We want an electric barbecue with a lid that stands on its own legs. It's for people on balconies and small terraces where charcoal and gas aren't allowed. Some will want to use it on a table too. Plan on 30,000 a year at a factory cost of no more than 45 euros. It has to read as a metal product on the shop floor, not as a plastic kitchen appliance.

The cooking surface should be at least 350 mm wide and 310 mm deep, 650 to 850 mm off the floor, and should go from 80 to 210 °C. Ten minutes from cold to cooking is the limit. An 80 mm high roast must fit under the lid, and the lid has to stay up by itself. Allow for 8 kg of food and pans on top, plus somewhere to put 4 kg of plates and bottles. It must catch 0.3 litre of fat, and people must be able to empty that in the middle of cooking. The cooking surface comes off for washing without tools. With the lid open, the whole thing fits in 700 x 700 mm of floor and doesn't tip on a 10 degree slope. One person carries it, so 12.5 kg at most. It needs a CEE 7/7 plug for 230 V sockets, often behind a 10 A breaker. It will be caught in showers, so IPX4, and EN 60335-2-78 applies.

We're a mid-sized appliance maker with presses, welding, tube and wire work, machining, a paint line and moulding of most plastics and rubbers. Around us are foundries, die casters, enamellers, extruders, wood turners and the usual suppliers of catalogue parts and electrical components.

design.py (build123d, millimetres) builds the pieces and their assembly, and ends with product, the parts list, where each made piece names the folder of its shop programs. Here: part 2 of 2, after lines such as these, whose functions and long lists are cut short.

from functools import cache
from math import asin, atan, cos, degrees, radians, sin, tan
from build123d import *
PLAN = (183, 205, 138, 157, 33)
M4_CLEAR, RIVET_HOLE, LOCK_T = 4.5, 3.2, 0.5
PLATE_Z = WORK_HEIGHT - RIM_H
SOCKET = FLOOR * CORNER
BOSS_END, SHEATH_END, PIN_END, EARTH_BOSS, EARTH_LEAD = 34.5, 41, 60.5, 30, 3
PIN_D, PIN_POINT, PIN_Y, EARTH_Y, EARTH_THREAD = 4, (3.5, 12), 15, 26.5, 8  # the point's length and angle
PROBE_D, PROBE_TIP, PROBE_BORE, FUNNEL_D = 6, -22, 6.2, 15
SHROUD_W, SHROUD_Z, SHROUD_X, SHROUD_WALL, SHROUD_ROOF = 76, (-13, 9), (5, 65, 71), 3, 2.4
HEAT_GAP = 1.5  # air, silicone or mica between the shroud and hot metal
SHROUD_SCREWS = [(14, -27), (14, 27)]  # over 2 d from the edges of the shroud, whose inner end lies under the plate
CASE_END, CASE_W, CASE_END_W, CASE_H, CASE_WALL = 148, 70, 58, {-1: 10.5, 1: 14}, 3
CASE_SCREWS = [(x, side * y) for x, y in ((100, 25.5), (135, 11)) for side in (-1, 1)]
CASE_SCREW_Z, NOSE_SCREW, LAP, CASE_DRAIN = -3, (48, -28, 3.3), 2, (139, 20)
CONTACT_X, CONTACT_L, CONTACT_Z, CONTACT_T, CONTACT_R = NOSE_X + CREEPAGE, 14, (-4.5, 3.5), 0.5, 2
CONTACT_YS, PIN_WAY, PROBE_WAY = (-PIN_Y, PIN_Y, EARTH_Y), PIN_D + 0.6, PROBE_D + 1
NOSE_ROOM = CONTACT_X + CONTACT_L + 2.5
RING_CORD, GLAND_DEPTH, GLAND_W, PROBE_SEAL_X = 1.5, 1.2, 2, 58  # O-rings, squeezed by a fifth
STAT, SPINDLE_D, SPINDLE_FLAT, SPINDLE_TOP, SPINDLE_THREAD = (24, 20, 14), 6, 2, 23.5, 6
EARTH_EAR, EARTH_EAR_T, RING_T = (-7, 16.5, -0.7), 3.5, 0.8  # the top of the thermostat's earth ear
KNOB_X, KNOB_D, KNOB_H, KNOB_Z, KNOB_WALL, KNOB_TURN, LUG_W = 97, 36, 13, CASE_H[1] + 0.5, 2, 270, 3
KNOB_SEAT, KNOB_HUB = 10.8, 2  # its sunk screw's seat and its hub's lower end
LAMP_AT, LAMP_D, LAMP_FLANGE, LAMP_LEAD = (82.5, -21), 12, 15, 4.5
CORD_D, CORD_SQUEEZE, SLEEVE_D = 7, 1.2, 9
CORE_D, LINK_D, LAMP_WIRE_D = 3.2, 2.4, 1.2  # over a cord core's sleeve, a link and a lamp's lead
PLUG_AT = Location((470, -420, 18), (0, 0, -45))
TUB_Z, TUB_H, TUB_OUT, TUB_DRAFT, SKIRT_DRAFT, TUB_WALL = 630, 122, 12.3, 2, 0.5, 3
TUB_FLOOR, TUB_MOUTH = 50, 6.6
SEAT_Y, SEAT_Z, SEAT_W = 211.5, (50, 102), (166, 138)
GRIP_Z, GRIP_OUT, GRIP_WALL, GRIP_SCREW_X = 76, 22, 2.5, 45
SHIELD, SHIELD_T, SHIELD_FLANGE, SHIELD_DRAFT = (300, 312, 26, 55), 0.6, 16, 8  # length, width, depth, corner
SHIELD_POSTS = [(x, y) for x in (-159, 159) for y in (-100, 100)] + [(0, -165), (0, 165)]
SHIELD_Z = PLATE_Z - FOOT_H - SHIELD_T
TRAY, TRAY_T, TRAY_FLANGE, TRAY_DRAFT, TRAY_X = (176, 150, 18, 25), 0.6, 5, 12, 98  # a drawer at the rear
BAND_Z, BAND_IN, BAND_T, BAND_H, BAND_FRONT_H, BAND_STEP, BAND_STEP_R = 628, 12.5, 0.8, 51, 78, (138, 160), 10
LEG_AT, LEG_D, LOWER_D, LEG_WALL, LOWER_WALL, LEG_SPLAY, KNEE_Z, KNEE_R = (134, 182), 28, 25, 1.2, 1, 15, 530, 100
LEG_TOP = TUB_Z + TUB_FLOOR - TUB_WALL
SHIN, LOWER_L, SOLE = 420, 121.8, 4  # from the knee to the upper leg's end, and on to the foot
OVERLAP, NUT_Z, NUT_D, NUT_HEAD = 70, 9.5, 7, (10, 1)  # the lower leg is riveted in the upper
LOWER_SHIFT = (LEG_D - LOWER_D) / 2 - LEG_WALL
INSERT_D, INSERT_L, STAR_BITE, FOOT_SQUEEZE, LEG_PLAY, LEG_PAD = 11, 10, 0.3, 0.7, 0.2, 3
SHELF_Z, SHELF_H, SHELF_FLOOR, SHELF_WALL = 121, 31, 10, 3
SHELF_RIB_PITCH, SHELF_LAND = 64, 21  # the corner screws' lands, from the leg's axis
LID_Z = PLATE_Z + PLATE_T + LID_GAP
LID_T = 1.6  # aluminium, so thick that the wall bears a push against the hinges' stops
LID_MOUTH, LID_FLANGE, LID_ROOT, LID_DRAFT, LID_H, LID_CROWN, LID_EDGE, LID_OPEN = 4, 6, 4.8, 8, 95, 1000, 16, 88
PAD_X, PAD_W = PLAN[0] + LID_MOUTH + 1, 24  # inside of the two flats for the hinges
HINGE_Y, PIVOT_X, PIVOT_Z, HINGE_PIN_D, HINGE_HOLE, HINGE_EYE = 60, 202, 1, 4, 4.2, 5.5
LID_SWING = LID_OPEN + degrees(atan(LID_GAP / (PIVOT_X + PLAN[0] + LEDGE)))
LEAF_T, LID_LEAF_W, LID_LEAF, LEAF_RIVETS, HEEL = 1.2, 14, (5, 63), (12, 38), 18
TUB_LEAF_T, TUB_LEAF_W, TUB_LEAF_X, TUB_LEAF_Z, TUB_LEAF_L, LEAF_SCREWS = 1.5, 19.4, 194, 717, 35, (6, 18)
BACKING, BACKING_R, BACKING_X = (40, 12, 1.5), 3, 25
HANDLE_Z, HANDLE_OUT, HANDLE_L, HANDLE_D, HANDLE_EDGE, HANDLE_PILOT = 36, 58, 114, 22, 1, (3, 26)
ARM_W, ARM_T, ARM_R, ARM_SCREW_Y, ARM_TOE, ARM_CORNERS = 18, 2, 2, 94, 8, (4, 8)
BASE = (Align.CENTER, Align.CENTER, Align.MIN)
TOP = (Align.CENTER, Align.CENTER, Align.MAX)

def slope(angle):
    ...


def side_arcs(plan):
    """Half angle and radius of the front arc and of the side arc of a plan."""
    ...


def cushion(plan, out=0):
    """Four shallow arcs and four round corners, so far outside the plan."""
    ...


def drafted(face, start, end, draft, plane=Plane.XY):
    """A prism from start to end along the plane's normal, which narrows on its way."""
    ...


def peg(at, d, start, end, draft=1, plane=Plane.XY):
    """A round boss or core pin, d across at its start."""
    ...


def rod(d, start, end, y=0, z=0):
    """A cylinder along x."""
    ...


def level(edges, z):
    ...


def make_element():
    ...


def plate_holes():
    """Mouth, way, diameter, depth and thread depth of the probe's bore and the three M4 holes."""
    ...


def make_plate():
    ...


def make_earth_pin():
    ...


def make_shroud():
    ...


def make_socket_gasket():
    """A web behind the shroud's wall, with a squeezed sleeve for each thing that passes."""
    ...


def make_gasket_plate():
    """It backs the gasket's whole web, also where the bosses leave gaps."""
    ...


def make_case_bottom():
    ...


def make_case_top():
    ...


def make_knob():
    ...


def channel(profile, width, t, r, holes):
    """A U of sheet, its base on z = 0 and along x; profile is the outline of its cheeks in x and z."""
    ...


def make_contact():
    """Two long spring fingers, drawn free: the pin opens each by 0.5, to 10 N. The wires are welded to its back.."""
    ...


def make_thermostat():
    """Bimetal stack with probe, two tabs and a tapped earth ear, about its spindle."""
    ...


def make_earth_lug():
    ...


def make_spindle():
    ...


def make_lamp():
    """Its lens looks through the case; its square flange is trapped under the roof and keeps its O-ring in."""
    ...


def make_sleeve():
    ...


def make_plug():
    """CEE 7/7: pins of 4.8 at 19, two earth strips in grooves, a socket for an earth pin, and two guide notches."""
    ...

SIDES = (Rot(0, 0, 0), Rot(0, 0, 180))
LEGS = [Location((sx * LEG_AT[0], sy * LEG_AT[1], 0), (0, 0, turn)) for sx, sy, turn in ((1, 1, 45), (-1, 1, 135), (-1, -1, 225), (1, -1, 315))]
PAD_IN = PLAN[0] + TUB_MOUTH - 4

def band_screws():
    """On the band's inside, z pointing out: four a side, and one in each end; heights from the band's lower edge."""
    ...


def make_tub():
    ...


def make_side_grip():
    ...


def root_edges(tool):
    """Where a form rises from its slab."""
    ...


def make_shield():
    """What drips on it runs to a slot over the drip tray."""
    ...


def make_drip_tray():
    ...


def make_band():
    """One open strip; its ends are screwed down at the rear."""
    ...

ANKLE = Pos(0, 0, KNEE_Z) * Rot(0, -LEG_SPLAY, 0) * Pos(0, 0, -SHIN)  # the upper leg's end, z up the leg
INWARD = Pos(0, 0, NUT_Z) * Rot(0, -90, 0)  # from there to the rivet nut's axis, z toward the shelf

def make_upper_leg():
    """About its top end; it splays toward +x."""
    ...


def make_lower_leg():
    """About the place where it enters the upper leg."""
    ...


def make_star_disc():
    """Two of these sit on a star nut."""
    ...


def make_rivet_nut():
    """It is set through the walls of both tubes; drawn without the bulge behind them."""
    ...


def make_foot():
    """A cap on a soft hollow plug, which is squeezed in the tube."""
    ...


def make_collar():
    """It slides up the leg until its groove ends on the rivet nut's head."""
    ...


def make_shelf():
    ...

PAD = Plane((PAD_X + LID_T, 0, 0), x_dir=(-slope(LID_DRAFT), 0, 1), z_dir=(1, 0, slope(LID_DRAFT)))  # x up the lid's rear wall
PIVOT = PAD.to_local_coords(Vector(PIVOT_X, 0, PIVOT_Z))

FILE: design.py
HANDLE = Plane((-PLAN[0] - LID_MOUTH - LID_T + HANDLE_Z * slope(LID_DRAFT), 0, HANDLE_Z), x_dir=(0, 1, 0), z_dir=(-1, 0, slope(LID_DRAFT)))
ARM_TURN = degrees(asin(ARM_SCREW_Y / (side_arcs(PLAN)[0][1] + LID_MOUTH)))
ARM_FOOT = Pos(ARM_SCREW_Y, 0, -ARM_SCREW_Y * slope(ARM_TURN / 2)) * Rot(0, ARM_TURN, 0)  # on the lid's front wall


def lid_plan(out):
    """The mouth; it swells into a flat behind each hinge."""
    with BuildSketch() as plan:
        add(cushion(PLAN, LID_MOUTH))
        with Locations((PAD_X, -HINGE_Y), (PAD_X, HINGE_Y)):
            Trapezoid(PAD_W + 2 * 8 / slope(10), 8, 10, rotation=-90, align=(Align.CENTER, Align.MAX))
        fillet(plan.vertices().filter_by(lambda v: v.X > 0 and 5 < abs(v.Y) < 120), 35)
        if out:
            offset(amount=out)
    return plan.face()


def lid_tool(side, flange):
    """The lid's room (side 0) or its outside (side 1), on a slab."""
    grow = side * LID_T
    with BuildPart() as tool:
        add(drafted(lid_plan(grow), 0, LID_H + 5, LID_DRAFT))
        with Locations((0, 0, LID_H - LID_CROWN)):
            Sphere(LID_CROWN + grow, rotation=(90, 0, 0), mode=Mode.INTERSECT)
        fillet(tool.faces().filter_by(GeomType.SPHERE).edges(), LID_EDGE + grow)
        add(Pos(0, 0, grow) * Solid.extrude(lid_plan(flange), (0, 0, -5)))
        fillet(root_edges(tool), LID_ROOT - grow)
    return tool.part


def lid_holes():
    """Place, with z out of the wall, and diameter."""
    return [(PAD.location * Pos(x, y), RIVET_HOLE) for x in LEAF_RIVETS for y in (-HINGE_Y, HINGE_Y)] + [(HANDLE.location * side * ARM_FOOT, M4_CLEAR) for side in SIDES]


@cache
def make_lid():
    with BuildPart() as lid:
        add(lid_tool(1, LID_FLANGE))
        add(lid_tool(0, LID_FLANGE + 3), mode=Mode.SUBTRACT)
        for place, d in lid_holes():
            with Locations(place):
                Cylinder(d / 2, 6, mode=Mode.SUBTRACT)
    return lid.part


def lid_leaf_profile():
    """The cheeks carry the pin and end in a heel, which lies against the tub's leaf when the lid is open."""
    gap, (low, high) = PIVOT_X - TUB_LEAF_X - TUB_LEAF_T, LID_LEAF
    heel = [Vector(PIVOT.X, PIVOT.Z) + Vector(p).rotate(Axis.Z, 90 + LID_DRAFT - LID_OPEN) for p in ((-gap, -3), (-gap, HEEL), (7 - gap, HEEL))]
    return [(low, 0), (high, 0), (high, 7, 3), *[(p.X, p.Y, 2.5) for p in heel[::-1]], (low, 5, 1)]


@cache
def make_lid_leaf():
    with BuildPart() as leaf:
        add(channel(lid_leaf_profile(), LID_LEAF_W, LEAF_T, LEAF_T, [(x, RIVET_HOLE) for x in LEAF_RIVETS]))
        with Locations(Plane.XZ * Pos(PIVOT.X, PIVOT.Z)):
            Cylinder(HINGE_HOLE / 2, LID_LEAF_W, mode=Mode.SUBTRACT)
    return leaf.part


TUB_PIVOT = (LID_Z + PIVOT_Z - TUB_LEAF_Z, PIVOT_X - TUB_LEAF_X)  # along the leaf, and out from its back


def tub_leaf_profile():
    """The cheeks end in closed eyes; the lid comes off when the two pins are drawn."""
    (x, z), clear = TUB_PIVOT, 2 * TUB_LEAF_T + 0.4
    return [(0, 0), (TUB_LEAF_L, 0), (TUB_LEAF_L, clear), (x + HINGE_EYE, clear, 5), (x + HINGE_EYE, z + HINGE_EYE, 5), (TUB_LEAF_L, z + HINGE_EYE, 10), (0, 7, 3)]


@cache
def make_tub_leaf():
    with BuildPart() as leaf:
        add(channel(tub_leaf_profile(), TUB_LEAF_W, TUB_LEAF_T, TUB_LEAF_T, [(x, M4_CLEAR) for x in LEAF_SCREWS]))
        with Locations(Plane.XZ * Pos(TUB_PIVOT)):
            Cylinder(HINGE_HOLE / 2, TUB_LEAF_W, mode=Mode.SUBTRACT)
    return leaf.part


def make_backing_strip():
    with BuildPart() as strip:
        with BuildSketch():
            with Locations((BACKING_X, 0)):
                RectangleRounded(*BACKING[:2], BACKING_R)
            with Locations([(x, 0) for x in LEAF_RIVETS]):
                Circle(RIVET_HOLE / 2, mode=Mode.SUBTRACT)
        extrude(amount=BACKING[2])
    return strip.part


PIN_HOLE_AT, PIN_HOLE, PIN_TIP, PIN_HEAD = TUB_LEAF_W + 1.2, 1.3, 3.5, (7, 1.6)  # a clevis pin


def make_hinge_pin():
    with BuildPart() as pin:
        Cylinder(PIN_HEAD[0] / 2, PIN_HEAD[1], align=BASE)
        Cylinder(HINGE_PIN_D / 2, PIN_HOLE_AT + PIN_TIP, align=TOP)
        chamfer(pin.edges().filter_by(GeomType.CIRCLE).sort_by(Axis.Z)[0], 0.8)
        fillet(level(pin.edges(), PIN_HEAD[1]), 0.5)
        add(rod(PIN_HOLE, -HINGE_PIN_D, HINGE_PIN_D, z=-PIN_HOLE_AT), mode=Mode.SUBTRACT)
    return pin.part


def make_pin_clip():
    """An R-clip of 1 mm wire, which fingers can pull."""
    with BuildPart() as clip:
        with BuildLine():
            FilletPolyline((-5, 0), (14, 0), (14, 6), (7, 6), (3.5, 1.2), (0, 2.7), (-3.2, 1.3), (-5, 2.5), radius=1.5)
        with BuildSketch(Plane.YZ.offset(-5)):
            Circle(0.5)
        sweep()
    return clip.part


def arm_course():
    """The strip's middle, from the toe on the lid to the end on the grip."""
    x = (HANDLE_L + ARM_T) / 2
    return [*((ARM_FOOT * Pos(along, 0, ARM_T / 2)).position for along in (ARM_TOE, -11)), Vector(x, 0, HANDLE_OUT - 13), Vector(x, 0, HANDLE_OUT + ARM_W / 2)]


@cache
def make_handle_arm():
    toe, *_, end = course = arm_course()
    with BuildPart() as arm:
        with BuildLine():
            FilletPolyline(course, radius=ARM_R + ARM_T / 2)
        with BuildSketch(Plane(end)):
            Rectangle(ARM_T, ARM_W)
        sweep()
        for tip, radius in zip((toe, end), ARM_CORNERS):
            fillet(arm.faces().sort_by_distance(tip)[0].edges().sort_by(SortBy.LENGTH)[:2], radius)
        with Locations(ARM_FOOT, Plane.YZ * Pos(0, HANDLE_OUT, end.X)):
            Cylinder(M4_CLEAR / 2, 3 * ARM_T, mode=Mode.SUBTRACT)
    return arm.part


def make_handle():
    with BuildPart() as handle:
        Cylinder(HANDLE_D / 2, HANDLE_L)
        chamfer(handle.edges().filter_by(GeomType.CIRCLE), HANDLE_EDGE)
        with Locations(handle.faces().filter_by(Plane.XY)):
            Hole(HANDLE_PILOT[0] / 2, HANDLE_PILOT[1])
    return handle.part


# ---------------------------------------------------------------- standard parts

@cache
def make_screw(d, length, head_d, head_h, point=0):
    with BuildPart() as screw:
        Cylinder(head_d / 2, head_h, align=BASE)
        fillet(level(screw.edges(), head_h), head_h / 2)
        Cylinder(d / 2, length - point, align=TOP)
        if point:
            add(peg((0, 0), d, point - length, -length, 26))
        with Locations((0, 0, head_h)):
            for turn in (0, 90):
                Box(head_d / 2, head_d / 9, head_h, rotation=(0, 0, turn), mode=Mode.SUBTRACT)
    return screw.part


def make_nut():
    with BuildPart() as nut:
        with BuildSketch():
            RegularPolygon(3.5, 6, major_radius=False)
            Circle(2, mode=Mode.SUBTRACT)
        extrude(amount=3.2)
    return nut.part


@cache
def make_ring(bore, outside, t):
    with BuildPart() as ring:
        Cylinder(outside / 2, t, align=BASE)
        Hole(bore / 2)
    return ring.part

@cache
def make_o_ring(bore):
    with BuildPart() as ring:
        Torus((bore + RING_CORD) / 2, RING_CORD / 2)
    return ring.part


@cache
def make_rivet(grip):
    with BuildPart() as rivet:
        with BuildSketch(Plane.XZ):
            with BuildLine():
                Polyline((2.63, 0), (1.5, 0), (1.5, -grip), (2.63, -grip))
                RadiusArc((0, 1.8), (2.63, 0), 2.83)
                RadiusArc((2.63, -grip), (0, -grip - 1.8), 2.83)
                Line((0, 1.8), (0, -grip - 1.8))
            make_face()
        revolve()
    return rivet.part


if __name__ == "__main__":
    tub_at, band_at, plate_at = Pos(0, 0, TUB_Z), Pos(0, 0, BAND_Z), Pos(0, 0, PLATE_Z)
    socket = plate_at * SOCKET
    lid_at = Pos(PIVOT_X, 0, LID_Z + PIVOT_Z) * Rot(0, LID_OPEN, 0) * Pos(-PIVOT_X, 0, -PIVOT_Z)
    flip = Rot(180, 0, 0)
    ankles = [leg * ANKLE for leg in LEGS]
    shins = [at * Pos(-LOWER_SHIFT, 0) for at in ankles]
    corners = [at * INWARD for at in ankles]
    grips = [tub_at * side * Plane.XZ.location * Pos(0, GRIP_Z, SEAT_Y) for side in SIDES]
    pads = [lid_at * PAD.location * Pos(0, -y) for y in (-HINGE_Y, HINGE_Y)]
    tub_leaves = [Plane((TUB_LEAF_X, y, TUB_LEAF_Z), x_dir=(0, 0, 1), z_dir=(1, 0, 0)).location for y in (-HINGE_Y, HINGE_Y)]
    pins = [Pos(PIVOT_X, y - TUB_LEAF_W / 2, LID_Z + PIVOT_Z) * Rot(90, 0, 0) * Rot(0, 0, -90) for y in (-HINGE_Y, HINGE_Y)]
    arms = [lid_at * HANDLE.location * side for side in SIDES]
    RIVET_GRIP = LEAF_T + LID_T + BACKING[2]
    m4x10, m4x14, nut = make_screw(4, 10, 8, 3.1), make_screw(4, 14, 8, 3.1), make_nut()
    m6x20, mica, washer6, lock4 = make_screw(6, 20, 12, 4.6), make_ring(4.3, 11, HEAT_GAP), make_ring(6.4, 12, 1.6), make_ring(4.3, 8, LOCK_T)
    earth_ear = socket * Pos(KNOB_X, 0) * Pos(EARTH_EAR)
    shroud_seats = [socket * Pos(*at, SHROUD_Z[0]) * flip for at in SHROUD_SCREWS]
    leaf_seats = [at * Pos(x, 0, PAD_IN + (TUB_LEAF_Z + x - TUB_Z - TUB_FLOOR - 3) * slope(0.5) - TUB_LEAF_X) * flip for at in tub_leaves for x in LEAF_SCREWS]
    arm_seats = [at * ARM_FOOT * Pos(0, 0, -LID_T) * flip for at in arms]
    star_disc, rivet_nut, lower_leg, contact, clip = make_star_disc(), make_rivet_nut(), make_lower_leg(), make_contact(), make_pin_clip()
    leg_seats = [leg * Pos(0, 0, TUB_Z + TUB_FLOOR + LEG_PAD) for leg in LEGS]
    tray_at = Pos(TRAY_X, 0, TUB_Z + TUB_FLOOR + TRAY[2])
    assembly = Compound(children=[
        tub_at * make_tub(),  # Tub-1
        band_at * make_band(),  # Band-1
        *[band_at * at * Pos(0, 0, BAND_T) * m4x10 for at in band_screws()],  # Band screw
        *[band_at * at * Pos(0, 0, TUB_OUT - BAND_IN - TUB_WALL - (at.position.Z + BAND_Z - TUB_Z + 4) * slope(1)) * flip * nut for at in band_screws()],  # Band nut
        *[at * make_side_grip() for at in grips],  # Side grip
        *[at * Pos(x, 0, -TUB_WALL) * flip * make_screw(4.2, 16, 8, 3.5, 3.4) for at in grips for x in (-GRIP_SCREW_X, GRIP_SCREW_X)],  # Grip screw
        Pos(0, 0, SHIELD_Z) * make_shield(),  # Heat shield-1
        *[Pos(*at, SHIELD_Z + SHIELD_T) * make_screw(3.5, 9.5, 6.6, 2.9, 2.8) for at in SHIELD_POSTS],  # Shield screw
        tray_at * make_drip_tray(),  # Drip tray-1
        Pos(0, 0, SHELF_Z) * make_shelf(),  # Shelf-1
        *[at * make_collar() for at in ankles],  # Collar
        *[leg * Pos(0, 0, LEG_TOP) * make_upper_leg() for leg in LEGS],  # Upper leg
        *[leg * Pos(0, 0, LEG_TOP) * flip * make_ring(6, INSERT_D, INSERT_L) for leg in LEGS],  # Nut insert
        *[leg * Pos(0, 0, LEG_TOP - z) * star_disc for leg in LEGS for z in (1, INSERT_L - 1)],  # Star disc
        *[at * lower_leg for at in shins],  # Lower leg
        *[at * Pos(0, 0, -LOWER_L) * make_foot() for at in shins],  # Foot
        *[at * Pos(0, 0, LEG_D / 2) * rivet_nut for at in corners],  # Rivet nut
        *[at * Pos(0, 0, SHELF_LAND) * make_ring(5.3, 15, 1.2) for at in corners],  # Shelf washer
        *[at * Pos(0, 0, SHELF_LAND + 1.2) * make_screw(5, 20, 9.5, 3.7) for at in corners],  # Shelf screw
        *[at * washer6 for at in leg_seats],  # Leg washer
        *[at * Pos(0, 0, 1.6) * make_ring(6.4, 11, 0.7) for at in leg_seats],  # Leg lock washer
        *[at * Pos(0, 0, 2.3) * m6x20 for at in leg_seats],  # Leg screw
        plate_at * make_plate(),  # Plate-1
        plate_at * make_element(),  # Element-1
        socket * Pos(EARTH_BOSS, EARTH_Y) * Rot(0, 90, 0) * lock4,  # Earth pin washer-1

        socket * Pos(EARTH_BOSS + LOCK_T, EARTH_Y) * make_earth_pin(),  # Earth pin-1
        socket * make_gasket_plate(),  # Gasket plate-1
        socket * make_socket_gasket(),  # Socket gasket-1
        socket * make_shroud(),  # Socket shroud-1
        *[at * Pos(0, 0, z) * mica for z in (-SHROUD_WALL - HEAT_GAP, 0) for at in shroud_seats],  # Mica washer
        *[at * Pos(0, 0, HEAT_GAP) * lock4 for at in shroud_seats],  # Shroud washer
        *[at * Pos(0, 0, HEAT_GAP + LOCK_T) * m4x14 for at in shroud_seats],  # Shroud screw
        socket * make_case_bottom(),  # Case bottom-1
        socket * make_case_top(),  # Case top-1
        *[socket * Pos(*at, CASE_SCREW_Z) * flip * make_screw(2.9, 13, 5.5, 2.4, 2.3) for at in CASE_SCREWS],  # Case screw
        socket * Pos(NOSE_SCREW) * make_screw(2.9, 9.5, 5.5, 2.4, 2.3),  # Nose screw-1
        *[socket * Pos(CONTACT_X, y, sum(CONTACT_Z) / 2) * contact for y in CONTACT_YS],  # Contact
        socket * Pos(PROBE_SEAL_X, 0) * Rot(0, 90, 0) * make_o_ring(PROBE_D),  # Probe seal-1
        socket * Pos(KNOB_X, 0, KNOB_Z + KNOB_HUB - 0.3 - GLAND_W + RING_CORD / 2) * make_o_ring(SPINDLE_D),  # Spindle seal-1
        socket * Pos(*LAMP_AT, CASE_H[1] - CASE_WALL - 0.2 + RING_CORD / 2) * make_o_ring(LAMP_D),  # Lamp seal-1
        socket * Pos(KNOB_X, 0) * make_thermostat(),  # Thermostat-1
        socket * Pos(KNOB_X, 0) * make_spindle(),  # Thermostat spindle-1
        socket * Pos(KNOB_X, 0, KNOB_Z) * make_knob(),  # Knob-1
        socket * Pos(KNOB_X, 0, KNOB_Z + KNOB_SEAT) * make_screw(2.5, 6, 5, 2.1),  # Knob screw-1
        *[earth_ear * Pos(0, 0, k * RING_T) * Rot(0, 0, 180 * k) * make_earth_lug() for k in range(2)],  # Earth lug
        earth_ear * Pos(0, 0, 2 * RING_T) * make_ring(3.2, 6, 0.4),  # Earth lock washer-1
        earth_ear * Pos(0, 0, 2 * RING_T + 0.4) * make_screw(3, 6, 5.6, 2.4),  # Earth screw-1
        socket * Pos(LAMP_AT) * make_lamp(),  # Lamp-1
        socket * Pos(CASE_END, 0) * make_sleeve(),  # Cord grommet-1
        PLUG_AT * make_plug(),  # Mains plug-1
        *[at * make_tub_leaf() for at in tub_leaves],  # Tub leaf
        *[at * Pos(x, 0, TUB_LEAF_T) * m4x14 for at in tub_leaves for x in LEAF_SCREWS],  # Leaf screw
        *[at * lock4 for at in leaf_seats],  # Leaf washer
        *[at * Pos(0, 0, LOCK_T) * nut for at in leaf_seats],  # Leaf nut
        lid_at * make_lid(),  # Lid-1
        *[at * make_lid_leaf() for at in pads],  # Lid leaf
        *[at * Pos(0, 0, -LID_T - BACKING[2]) * make_backing_strip() for at in pads],  # Backing strip
        *[at * Pos(x, 0, LEAF_T) * make_rivet(RIVET_GRIP) for at in pads for x in LEAF_RIVETS],  # Rivet
        *[at * make_hinge_pin() for at in pins],  # Hinge pin
        *[at * Pos(0, 0, -PIN_HOLE_AT) * clip for at in pins],  # Pin clip
        *[at * make_handle_arm() for at in arms],  # Handle arm
        arms[0] * Pos(0, 0, HANDLE_OUT) * Rot(0, 90, 0) * make_handle(),  # Handle-1
        *[at * Pos(HANDLE_L / 2 + ARM_T, 0, HANDLE_OUT) * Rot(0, 90, 0) * make_screw(4.2, 25, 8, 3.5, 3.4) for at in arms],  # Handle screw
        *[at * ARM_FOOT * Pos(0, 0, ARM_T) * make_screw(4, 8, 8, 3.1) for at in arms],  # Arm screw
        *[at * lock4 for at in arm_seats],  # Arm washer
        *[at * Pos(0, 0, LOCK_T) * nut for at in arm_seats],  # Arm nut
    ])

    def copies(name, count=1, first=1):
        return [f"{name}-{k}" for k in range(first, first + count)]

    def made(folder, material, finish, **more):
        return {"folder": folder, "material": material, "finish": finish, **more}

    def bought(name, finish="stainless steel", **more):
        return {"bought": name, "finish": finish, **more}

    def lock_washer(bore):
        return bought(f"serrated lock washer DIN 6798 A{bore}", material=STEEL)  # drawn flat

    def thread(male, d, pitch, start, end):
        return [{"male": male, "d": d, "pitch": pitch, "from": start, "to": end}]

    def spot(*at):
        return (socket * Pos(at)).position

    def way(place, direction=(0, 0, 1)):
        return (place * Pos(direction)).position - place.position

    def wire(finish, d, *points):
        ways = [(Vector(points[min(k + 1, len(points) - 1)]) - Vector(points[max(k - 1, 0)])).normalized() for k in range(len(points))]
        return {"d": d, "finish": finish, "through": [["controller", spot(*p), way(socket, w)] for p, w in zip(points, ways)]}

    def put(names, direction, travel):
        return {"put": [names] if isinstance(names, str) else names, "from": direction, "travel": travel}

    def each(name, places, travel, sign=1, first=1):
        return [put(f"{name}-{k}", way(at) * sign, travel) for k, at in enumerate(places, first)]

    def group(name, first, *steps):
        return {"group": name, "steps": [{"put": first}, *steps]}

    UP, DOWN, REAR, OUT, ABOVE = (0, 0, 1), (0, 0, -1), (1, 0, 0), way(socket, (1, 0, 0)), way(socket)
    STEEL, BLACK = "stainless steel 304", "#1b1b1d plastic"
    STAR_NUT = "knock-in star nut M6, toothed, for tube 28 x 1.2"
    THERMOSTAT = "probe thermostat 250 V 16 A, 60 to 240 C, with thermal fuse"
    tab_x, stat_tab = CONTACT_X + CONTACT_L + CONTACT_T, KNOB_X + STAT[0] / 2 + 5
    cord_end, ear_x, ear_y = (CASE_END - 18, 0, 0), KNOB_X + EARTH_EAR[0], EARTH_EAR[1]
    to_live, to_neutral, to_earth = ([(NOSE_ROOM + 3, y, 0), (tab_x, y, 0)] for y in CONTACT_YS)
    product = {
        "name": "Electric stand grill",
        "yearly": 30000,
        "pieces": {
            "Tub": made("tub", "bakelite", BLACK),
            "Band": made("band", STEEL, "brushed stainless steel"),
            "Side grip": made("side_grip", "bakelite", BLACK),
            "Heat shield": made("heat_shield", "galvanised steel DX51D", "zinc steel"),
            "Drip tray": made("drip_tray", "steel DC01", "black paint"),
            "Shelf": made("shelf", "PP", "#4a4b4e plastic"),
            "Collar": made("collar", "PP", "#333437 plastic"),
            "Upper leg": made("upper_leg", STEEL, "polished stainless steel"),
            "Lower leg": made("lower_leg", STEEL, "polished stainless steel"),
            "Foot": made("foot", "TPE", "black rubber"),
            "Plate": made("plate", "aluminium A380", "#2a2a2e paint",  # PTFE non-stick
                          threads=[t for at, along, _, _, deep in plate_holes() if deep for t in thread(False, 4, 0.7, at, at + along * deep)]),
            "Socket shroud": made("socket_shroud", "bakelite", BLACK),  # a glass- and mineral-filled phenolic for 230 C
            "Gasket plate": made("gasket_plate", STEEL, "stainless steel"),
            "Socket gasket": made("socket_gasket", "silicone", "#a3402c rubber"),  # the heat-stabilised grade of elements' end seals
            "Case bottom": made("case_bottom", "bakelite", BLACK),  # the shroud's filled phenolic for 230 C
            "Case top": made("case_top", "bakelite", BLACK),  # the shroud's filled phenolic for 230 C
            "Contact": made("contact", "stainless spring steel 301", "nickel", flexible=True),
            "Knob": made("knob", "PA6", BLACK),
            "Lid": made("lid", "aluminium 5052-H32", "#aaa6a5 paint"),  # heat-resistant and food-safe
            "Lid leaf": made("lid_leaf", STEEL, "stainless steel"),
            "Tub leaf": made("tub_leaf", STEEL, "stainless steel"),
            "Backing strip": made("backing_strip", STEEL, "stainless steel"),
            "Hinge pin": made("hinge_pin", STEEL, "stainless steel"),
            "Handle arm": made("handle_arm", STEEL, "stainless steel"),
            "Handle": made("handle", "beech", "beech"),
            "Element": bought("tubular heating element 8 mm, 230 V 2000 W, with cold ends of 25 mm and 4 mm pins", material=STEEL, grams=330),
            "Earth pin": bought("earth contact pin 4 x 33 with M4 stud", "nickel", material="brass C360", grams=4, threads=thread(True, 4, 0.7, (0, 0, 0), (-EARTH_THREAD, 0, 0))),
            "Thermostat": bought(THERMOSTAT, material=STEEL, grams=40, threads=thread(False, 3, 0.5, EARTH_EAR, Vector(EARTH_EAR) - (0, 0, EARTH_EAR_T))),
            "Thermostat spindle": bought(THERMOSTAT, "brass", material="brass C360", grams=5, threads=thread(False, 2.5, 0.45, (0, 0, SPINDLE_TOP), (0, 0, SPINDLE_TOP - SPINDLE_THREAD))),
            "Lamp": bought("neon indicator lamp 230 V with resistor, for a 12 mm hole", "#8c1420 plastic", material="PC", grams=2),
            "Cord grommet": bought("cord grommet with bend sleeve, for a 9 mm hole", "black rubber", material="rubber EPDM", grams=2),
            "Mains plug": bought("mains plug CEE 7/7 250 V 16 A, moulded on its cord H05RN-F 3G1.0", BLACK, material="PVC", grams=45),
            "Nut insert": bought(STAR_NUT, material=STEEL, grams=5, threads=thread(False, 6, 1, (0, 0, 0), (0, 0, INSERT_L))),
            "Star disc": bought(STAR_NUT, material="stainless spring steel 301", flexible=True, grams=2.5),
            "Rivet nut": bought("blind rivet nut M5, flat head, grip 0.5 to 3", material=STEEL, grams=2, threads=thread(False, 5, 0.8, (0, 0, -4), (0, 0, -10))),
            "Shelf screw": bought("ISO7045 M5x20"), "Shelf washer": bought("large washer ISO 7093 M5", material=STEEL),
            "Mica washer": bought("mica washer 4.3 x 11 x 1.5", "#b9ad94 plastic", material="mica", grams=0.3),
            "Probe seal": bought("ORING 6x1.5", "#a3402c rubber", material="silicone"), "Spindle seal": bought("ORING 6x1.5", "#a3402c rubber", material="silicone"),
            "Lamp seal": bought("ORING 12x1.5", "#a3402c rubber", material="silicone"),
            "Band screw": bought("ISO7045 M4x10"), "Band nut": bought("ISO4032 M4"),
            "Grip screw": bought("TAPPING 4.2x16"), "Shield screw": bought("TAPPING 3.5x9.5"),
            "Leg screw": bought("ISO7045 M6x20"), "Leg washer": bought("ISO7089 M6"),
            "Shroud screw": bought("ISO7045 M4x14"), "Case screw": bought("TAPPING 2.9x13"), "Nose screw": bought("TAPPING 2.9x9.5"),
            "Leaf screw": bought("ISO7045 M4x14"), "Leaf nut": bought("ISO4032 M4"),
            "Rivet": bought(f"RIVET 3x{RIVET_GRIP:g}"), "Pin clip": bought("R-clip 1 mm, for a 4 mm pin", material="stainless spring steel 301", flexible=True),
            "Handle screw": bought("TAPPING 4.2x25"), "Arm screw": bought("ISO7045 M4x8"), "Arm nut": bought("ISO4032 M4"),
            "Knob screw": bought("ISO7045 M2.5x6", "blackened steel"), "Earth screw": bought("ISO7045 M3x6"),
            "Earth lug": bought("crimp ring terminal M3, DIN 46234", "tin", material="copper", grams=0.6),
            "Earth lock washer": lock_washer(3.2), "Leg lock washer": lock_washer(6.4),
            **{name: lock_washer(4.3) for name in ("Earth pin washer", "Shroud washer", "Leaf washer", "Arm washer")},
        },
        "bodies": {
            "frame": ["Tub-1"],
            "lid": ["Lid-1", "Handle-1", *copies("Rivet", 4),
                    *(c for name in ("Lid leaf", "Backing strip", "Hinge pin", "Pin clip", "Handle arm", "Handle screw", "Arm screw", "Arm washer", "Arm nut") for c in copies(name, 2))],
            "controller": ["Case bottom-1", "Case top-1", "Thermostat-1", "Lamp-1", "Cord grommet-1", "Earth lock washer-1", "Earth screw-1",
                           "Nose screw-1", "Probe seal-1", "Spindle seal-1", "Lamp seal-1", *copies("Earth lug", 2), *copies("Case screw", 4), *copies("Contact", 3)],
            "knob": ["Knob-1", "Thermostat spindle-1", "Knob screw-1"],
            "tray": ["Drip tray-1"],
        },
        "joins": [
            ["Element-1", "Plate-1", "overmould"],  # cast in
            ["Plate-1", "Heat shield-1", "rests"],
            *([disc, f"{name}-{k // 2 + 1}", how] for k, disc in enumerate(copies("Star disc", 8)) for name, how in (("Nut insert", "stake"), ("Upper leg", "press"))),
            *([f"{name}-{k}", f"{tube}-{k}", how] for k in range(1, 5) for name, tube, how in (
                ("Foot", "Lower leg", "press"), ("Rivet nut", "Upper leg", "crimp"), ("Rivet nut", "Lower leg", "crimp"))),
        ],
        "joints": [
            {"name": "lid", "type": "hinge", "on": "frame", "moves": "lid", "at": (PIVOT_X, 0, LID_Z + PIVOT_Z), "axis": (0, 1, 0), "range": [-LID_SWING, 0],
             "holds_by": "hand"},  # past its balance its weight holds it open on the stops
            {"name": "plug in", "type": "slide", "on": "frame", "moves": "controller", "at": socket.position, "axis": OUT, "range": [0, 100],
             "comes_out": True, "holds_by": ["Contact-1", "Element-1"]},  # all three contacts grip their pins
            {"name": "heat", "type": "hinge", "on": "controller", "moves": "knob", "at": spot(KNOB_X, 0, 0), "axis": -ABOVE, "range": [0, KNOB_TURN],
             "holds_by": ["Thermostat-1", "Thermostat spindle-1"]},
            {"name": "tray", "type": "slide", "on": "frame", "moves": "tray", "at": tray_at.position, "axis": REAR, "range": [0, 200], "comes_out": True},
        ],
        "stops": [
            {"joint": "lid", "at": 0, "between": ["Lid leaf-1", "Tub leaf-1"]},
            {"joint": "lid", "at": -LID_SWING, "between": ["Lid-1", "Plate-1"]},
            {"joint": "plug in", "at": 0, "between": ["Case top-1", "Socket shroud-1"]},
            {"joint": "tray", "at": 0, "between": ["Drip tray-1", "Tub-1"]},
            *({"joint": "heat", "at": at, "between": ["Knob-1", "Case top-1"]} for at in (0, KNOB_TURN)),
        ],

        "cables": [
            {"d": CORD_D, "finish": "black rubber", "through": [
                ["controller", spot(*cord_end), OUT], ["controller", spot(CASE_END + 14, 0, 0), OUT],
                ["frame", spot(CASE_END + 85, 0, -55), way(socket, (0.6, 0, -0.8))], ["frame", spot(CASE_END + 150, 0, -350), DOWN],
                ["frame", PLUG_AT.position, way(PLUG_AT, (1, 0, 0))]]},
            # Live through the thermostat, neutral straight to its contact, earth by the thermostat's frame, the lamp across the element
            # The cord's three cores wear silicone-glass sleeves from the clamp on, the two links are silicone wire, the lamp's leads PTFE: all for 180 C or more
            wire("brown silicone rubber", CORE_D, cord_end, (stat_tab, 5, 0.4)),
            wire("brown silicone rubber", LINK_D, (stat_tab, -5, 0.4), (stat_tab, -PIN_Y, -2), (KNOB_X - 14, -PIN_Y, -5), *to_live),
            wire("blue silicone rubber", CORE_D, cord_end, (stat_tab + 2, 14, -4), (KNOB_X + 4, PIN_Y + 2, -5.6), (ear_x + 2, ear_y + 6, -5.8), (ear_x - 8, ear_y + 4, -5), *to_neutral),
            wire("green silicone rubber", CORE_D, cord_end, (stat_tab + 2, 15, 2), (ear_x + 9, ear_y, 1.2)),
            wire("green silicone rubber", LINK_D, (ear_x - 9, ear_y, 2), (SHROUD_X[2] + 5, 22, 1), *to_earth),
            wire("brown PTFE plastic", LAMP_WIRE_D, (LAMP_AT[0] - LAMP_LEAD, LAMP_AT[1], -3), *to_live),
            wire("blue PTFE plastic", LAMP_WIRE_D, (LAMP_AT[0] + LAMP_LEAD, LAMP_AT[1], -3), (LAMP_AT[0] - 3, -14, -2), (SHROUD_X[2] + 7, 0, -5.5), *to_neutral),
        ],
        "order": [
            {"put": ["Shelf-1"]},
            *(step for k, (ankle, corner) in enumerate(zip(ankles, corners), 1) for step in (
                group(f"leg {k}", [f"Upper leg-{k}"], put([f"Nut insert-{k}", *copies("Star disc", 2, 2 * k - 1)], UP, 20), put(f"Lower leg-{k}", -way(ankle), OVERLAP + 10), put(f"Rivet nut-{k}", way(corner), 20),
                      put(f"Collar-{k}", -way(ankle), LOWER_L + 40), put(f"Foot-{k}", -way(ankle), 20)),
                put(f"@leg {k}", -way(corner), 30), put(f"Shelf washer-{k}", way(corner), 5), put(f"Shelf screw-{k}", way(corner), 22))),
            group("tub", ["Tub-1"], put("Band-1", DOWN, 90), *each("Band screw", band_screws(), 15), *each("Band nut", band_screws(), 12, -1),
                  *each("Side grip", grips, 20), *each("Grip screw", [at for at in grips for _ in range(2)], 20, -1),
                  put(copies("Tub leaf", 2), REAR, 20), put(copies("Leaf screw", 4), REAR, 30), *(put(copies(name, 4), (-1, 0, 0), 12) for name in ("Leaf washer", "Leaf nut")),
                  put("Heat shield-1", UP, 70), put(copies("Shield screw", len(SHIELD_POSTS)), UP, 40)),
            put("@tub", UP, 60), *(put(copies(name, 4), UP, 90) for name in ("Leg washer", "Leg lock washer", "Leg screw")),
            put("Drip tray-1", REAR, 200),
            group("plate", ["Element-1"], put("Plate-1", UP, 20),  # cast round the element
                  put("Earth pin washer-1", OUT, 30), put("Earth pin-1", OUT, 30), put("Gasket plate-1", OUT, 40), put("Socket gasket-1", OUT, 40), put(copies("Mica washer", 2), -ABOVE, 15), put("Socket shroud-1", OUT, 60),
                  *(put(names, -ABOVE, 20) for names in (copies("Mica washer", 2, 3), copies("Shroud washer", 2), copies("Shroud screw", 2)))),
            put("@plate", UP, 60),
            group("handle", ["Handle-1"], *(put(f"{name}-{k}", way(at, (1, 0, 0)), 30) for name in ("Handle arm", "Handle screw") for k, at in enumerate(arms, 1))),
            group("lid", ["Lid-1"], put(copies("Lid leaf", 2), way(pads[0]), 10), put(copies("Backing strip", 2), -way(pads[0]), 10), put(copies("Rivet", 4), way(pads[0]), 40),
                  put("@handle", way(arms[0]), 20), *each("Arm screw", [at * ARM_FOOT for at in arms], 12), *each("Arm washer", arm_seats, 10), *each("Arm nut", arm_seats, 10)),
            put("@lid", UP, 40), put(copies("Hinge pin", 2), way(pins[0]), 30), put(copies("Pin clip", 2), DOWN, 15),
            group("thermostat", ["Thermostat-1", "Thermostat spindle-1"], put("Probe seal-1", -OUT, 90)),
            group("top", ["Case top-1"], put("Lamp seal-1", -ABOVE, 15), put("Lamp-1", -ABOVE, 25)),  # the lens's dome leads it through its ring
            group("controller", ["Case bottom-1"], put(copies("Contact", 3), ABOVE, 15),
                  *(put(name, ABOVE, 15) for name in ("@thermostat", "Cord grommet-1", *copies("Earth lug", 2), "Earth lock washer-1", "Earth screw-1")),
                  put("@top", ABOVE, 30), put(copies("Case screw", 4), -ABOVE, 25), *(put(name, ABOVE, 20) for name in ("Nose screw-1", "Spindle seal-1", "Knob-1", "Knob screw-1"))),
            put("@controller", OUT, 100),
            put("Mains plug-1", UP, 20),  # it comes moulded on the cord
        ],
        "show": [{"move": {"plug in": 45}, "seconds": 0.6}, {"move": {"plug in": 0}, "seconds": 0.6}, {"move": {"heat": 220}, "seconds": 1}, {"light": True, "seconds": 0.6},
                 {"move": {"lid": -LID_SWING}, "seconds": 1.4}, {"move": {"lid": 0}, "seconds": 1.4}, {"move": {"tray": 110}, "seconds": 0.5}, {"move": {"tray": 0}, "seconds": 0.5}],
        "carries": [{"on": ["Plate-1"], "newtons": 100}, {"on": ["Shelf-1"], "newtons": 50}],
        "spec": {"volts": 230, "watts": 2000, "hot": {"Element-1": 260}, "grams": 11000},
    }
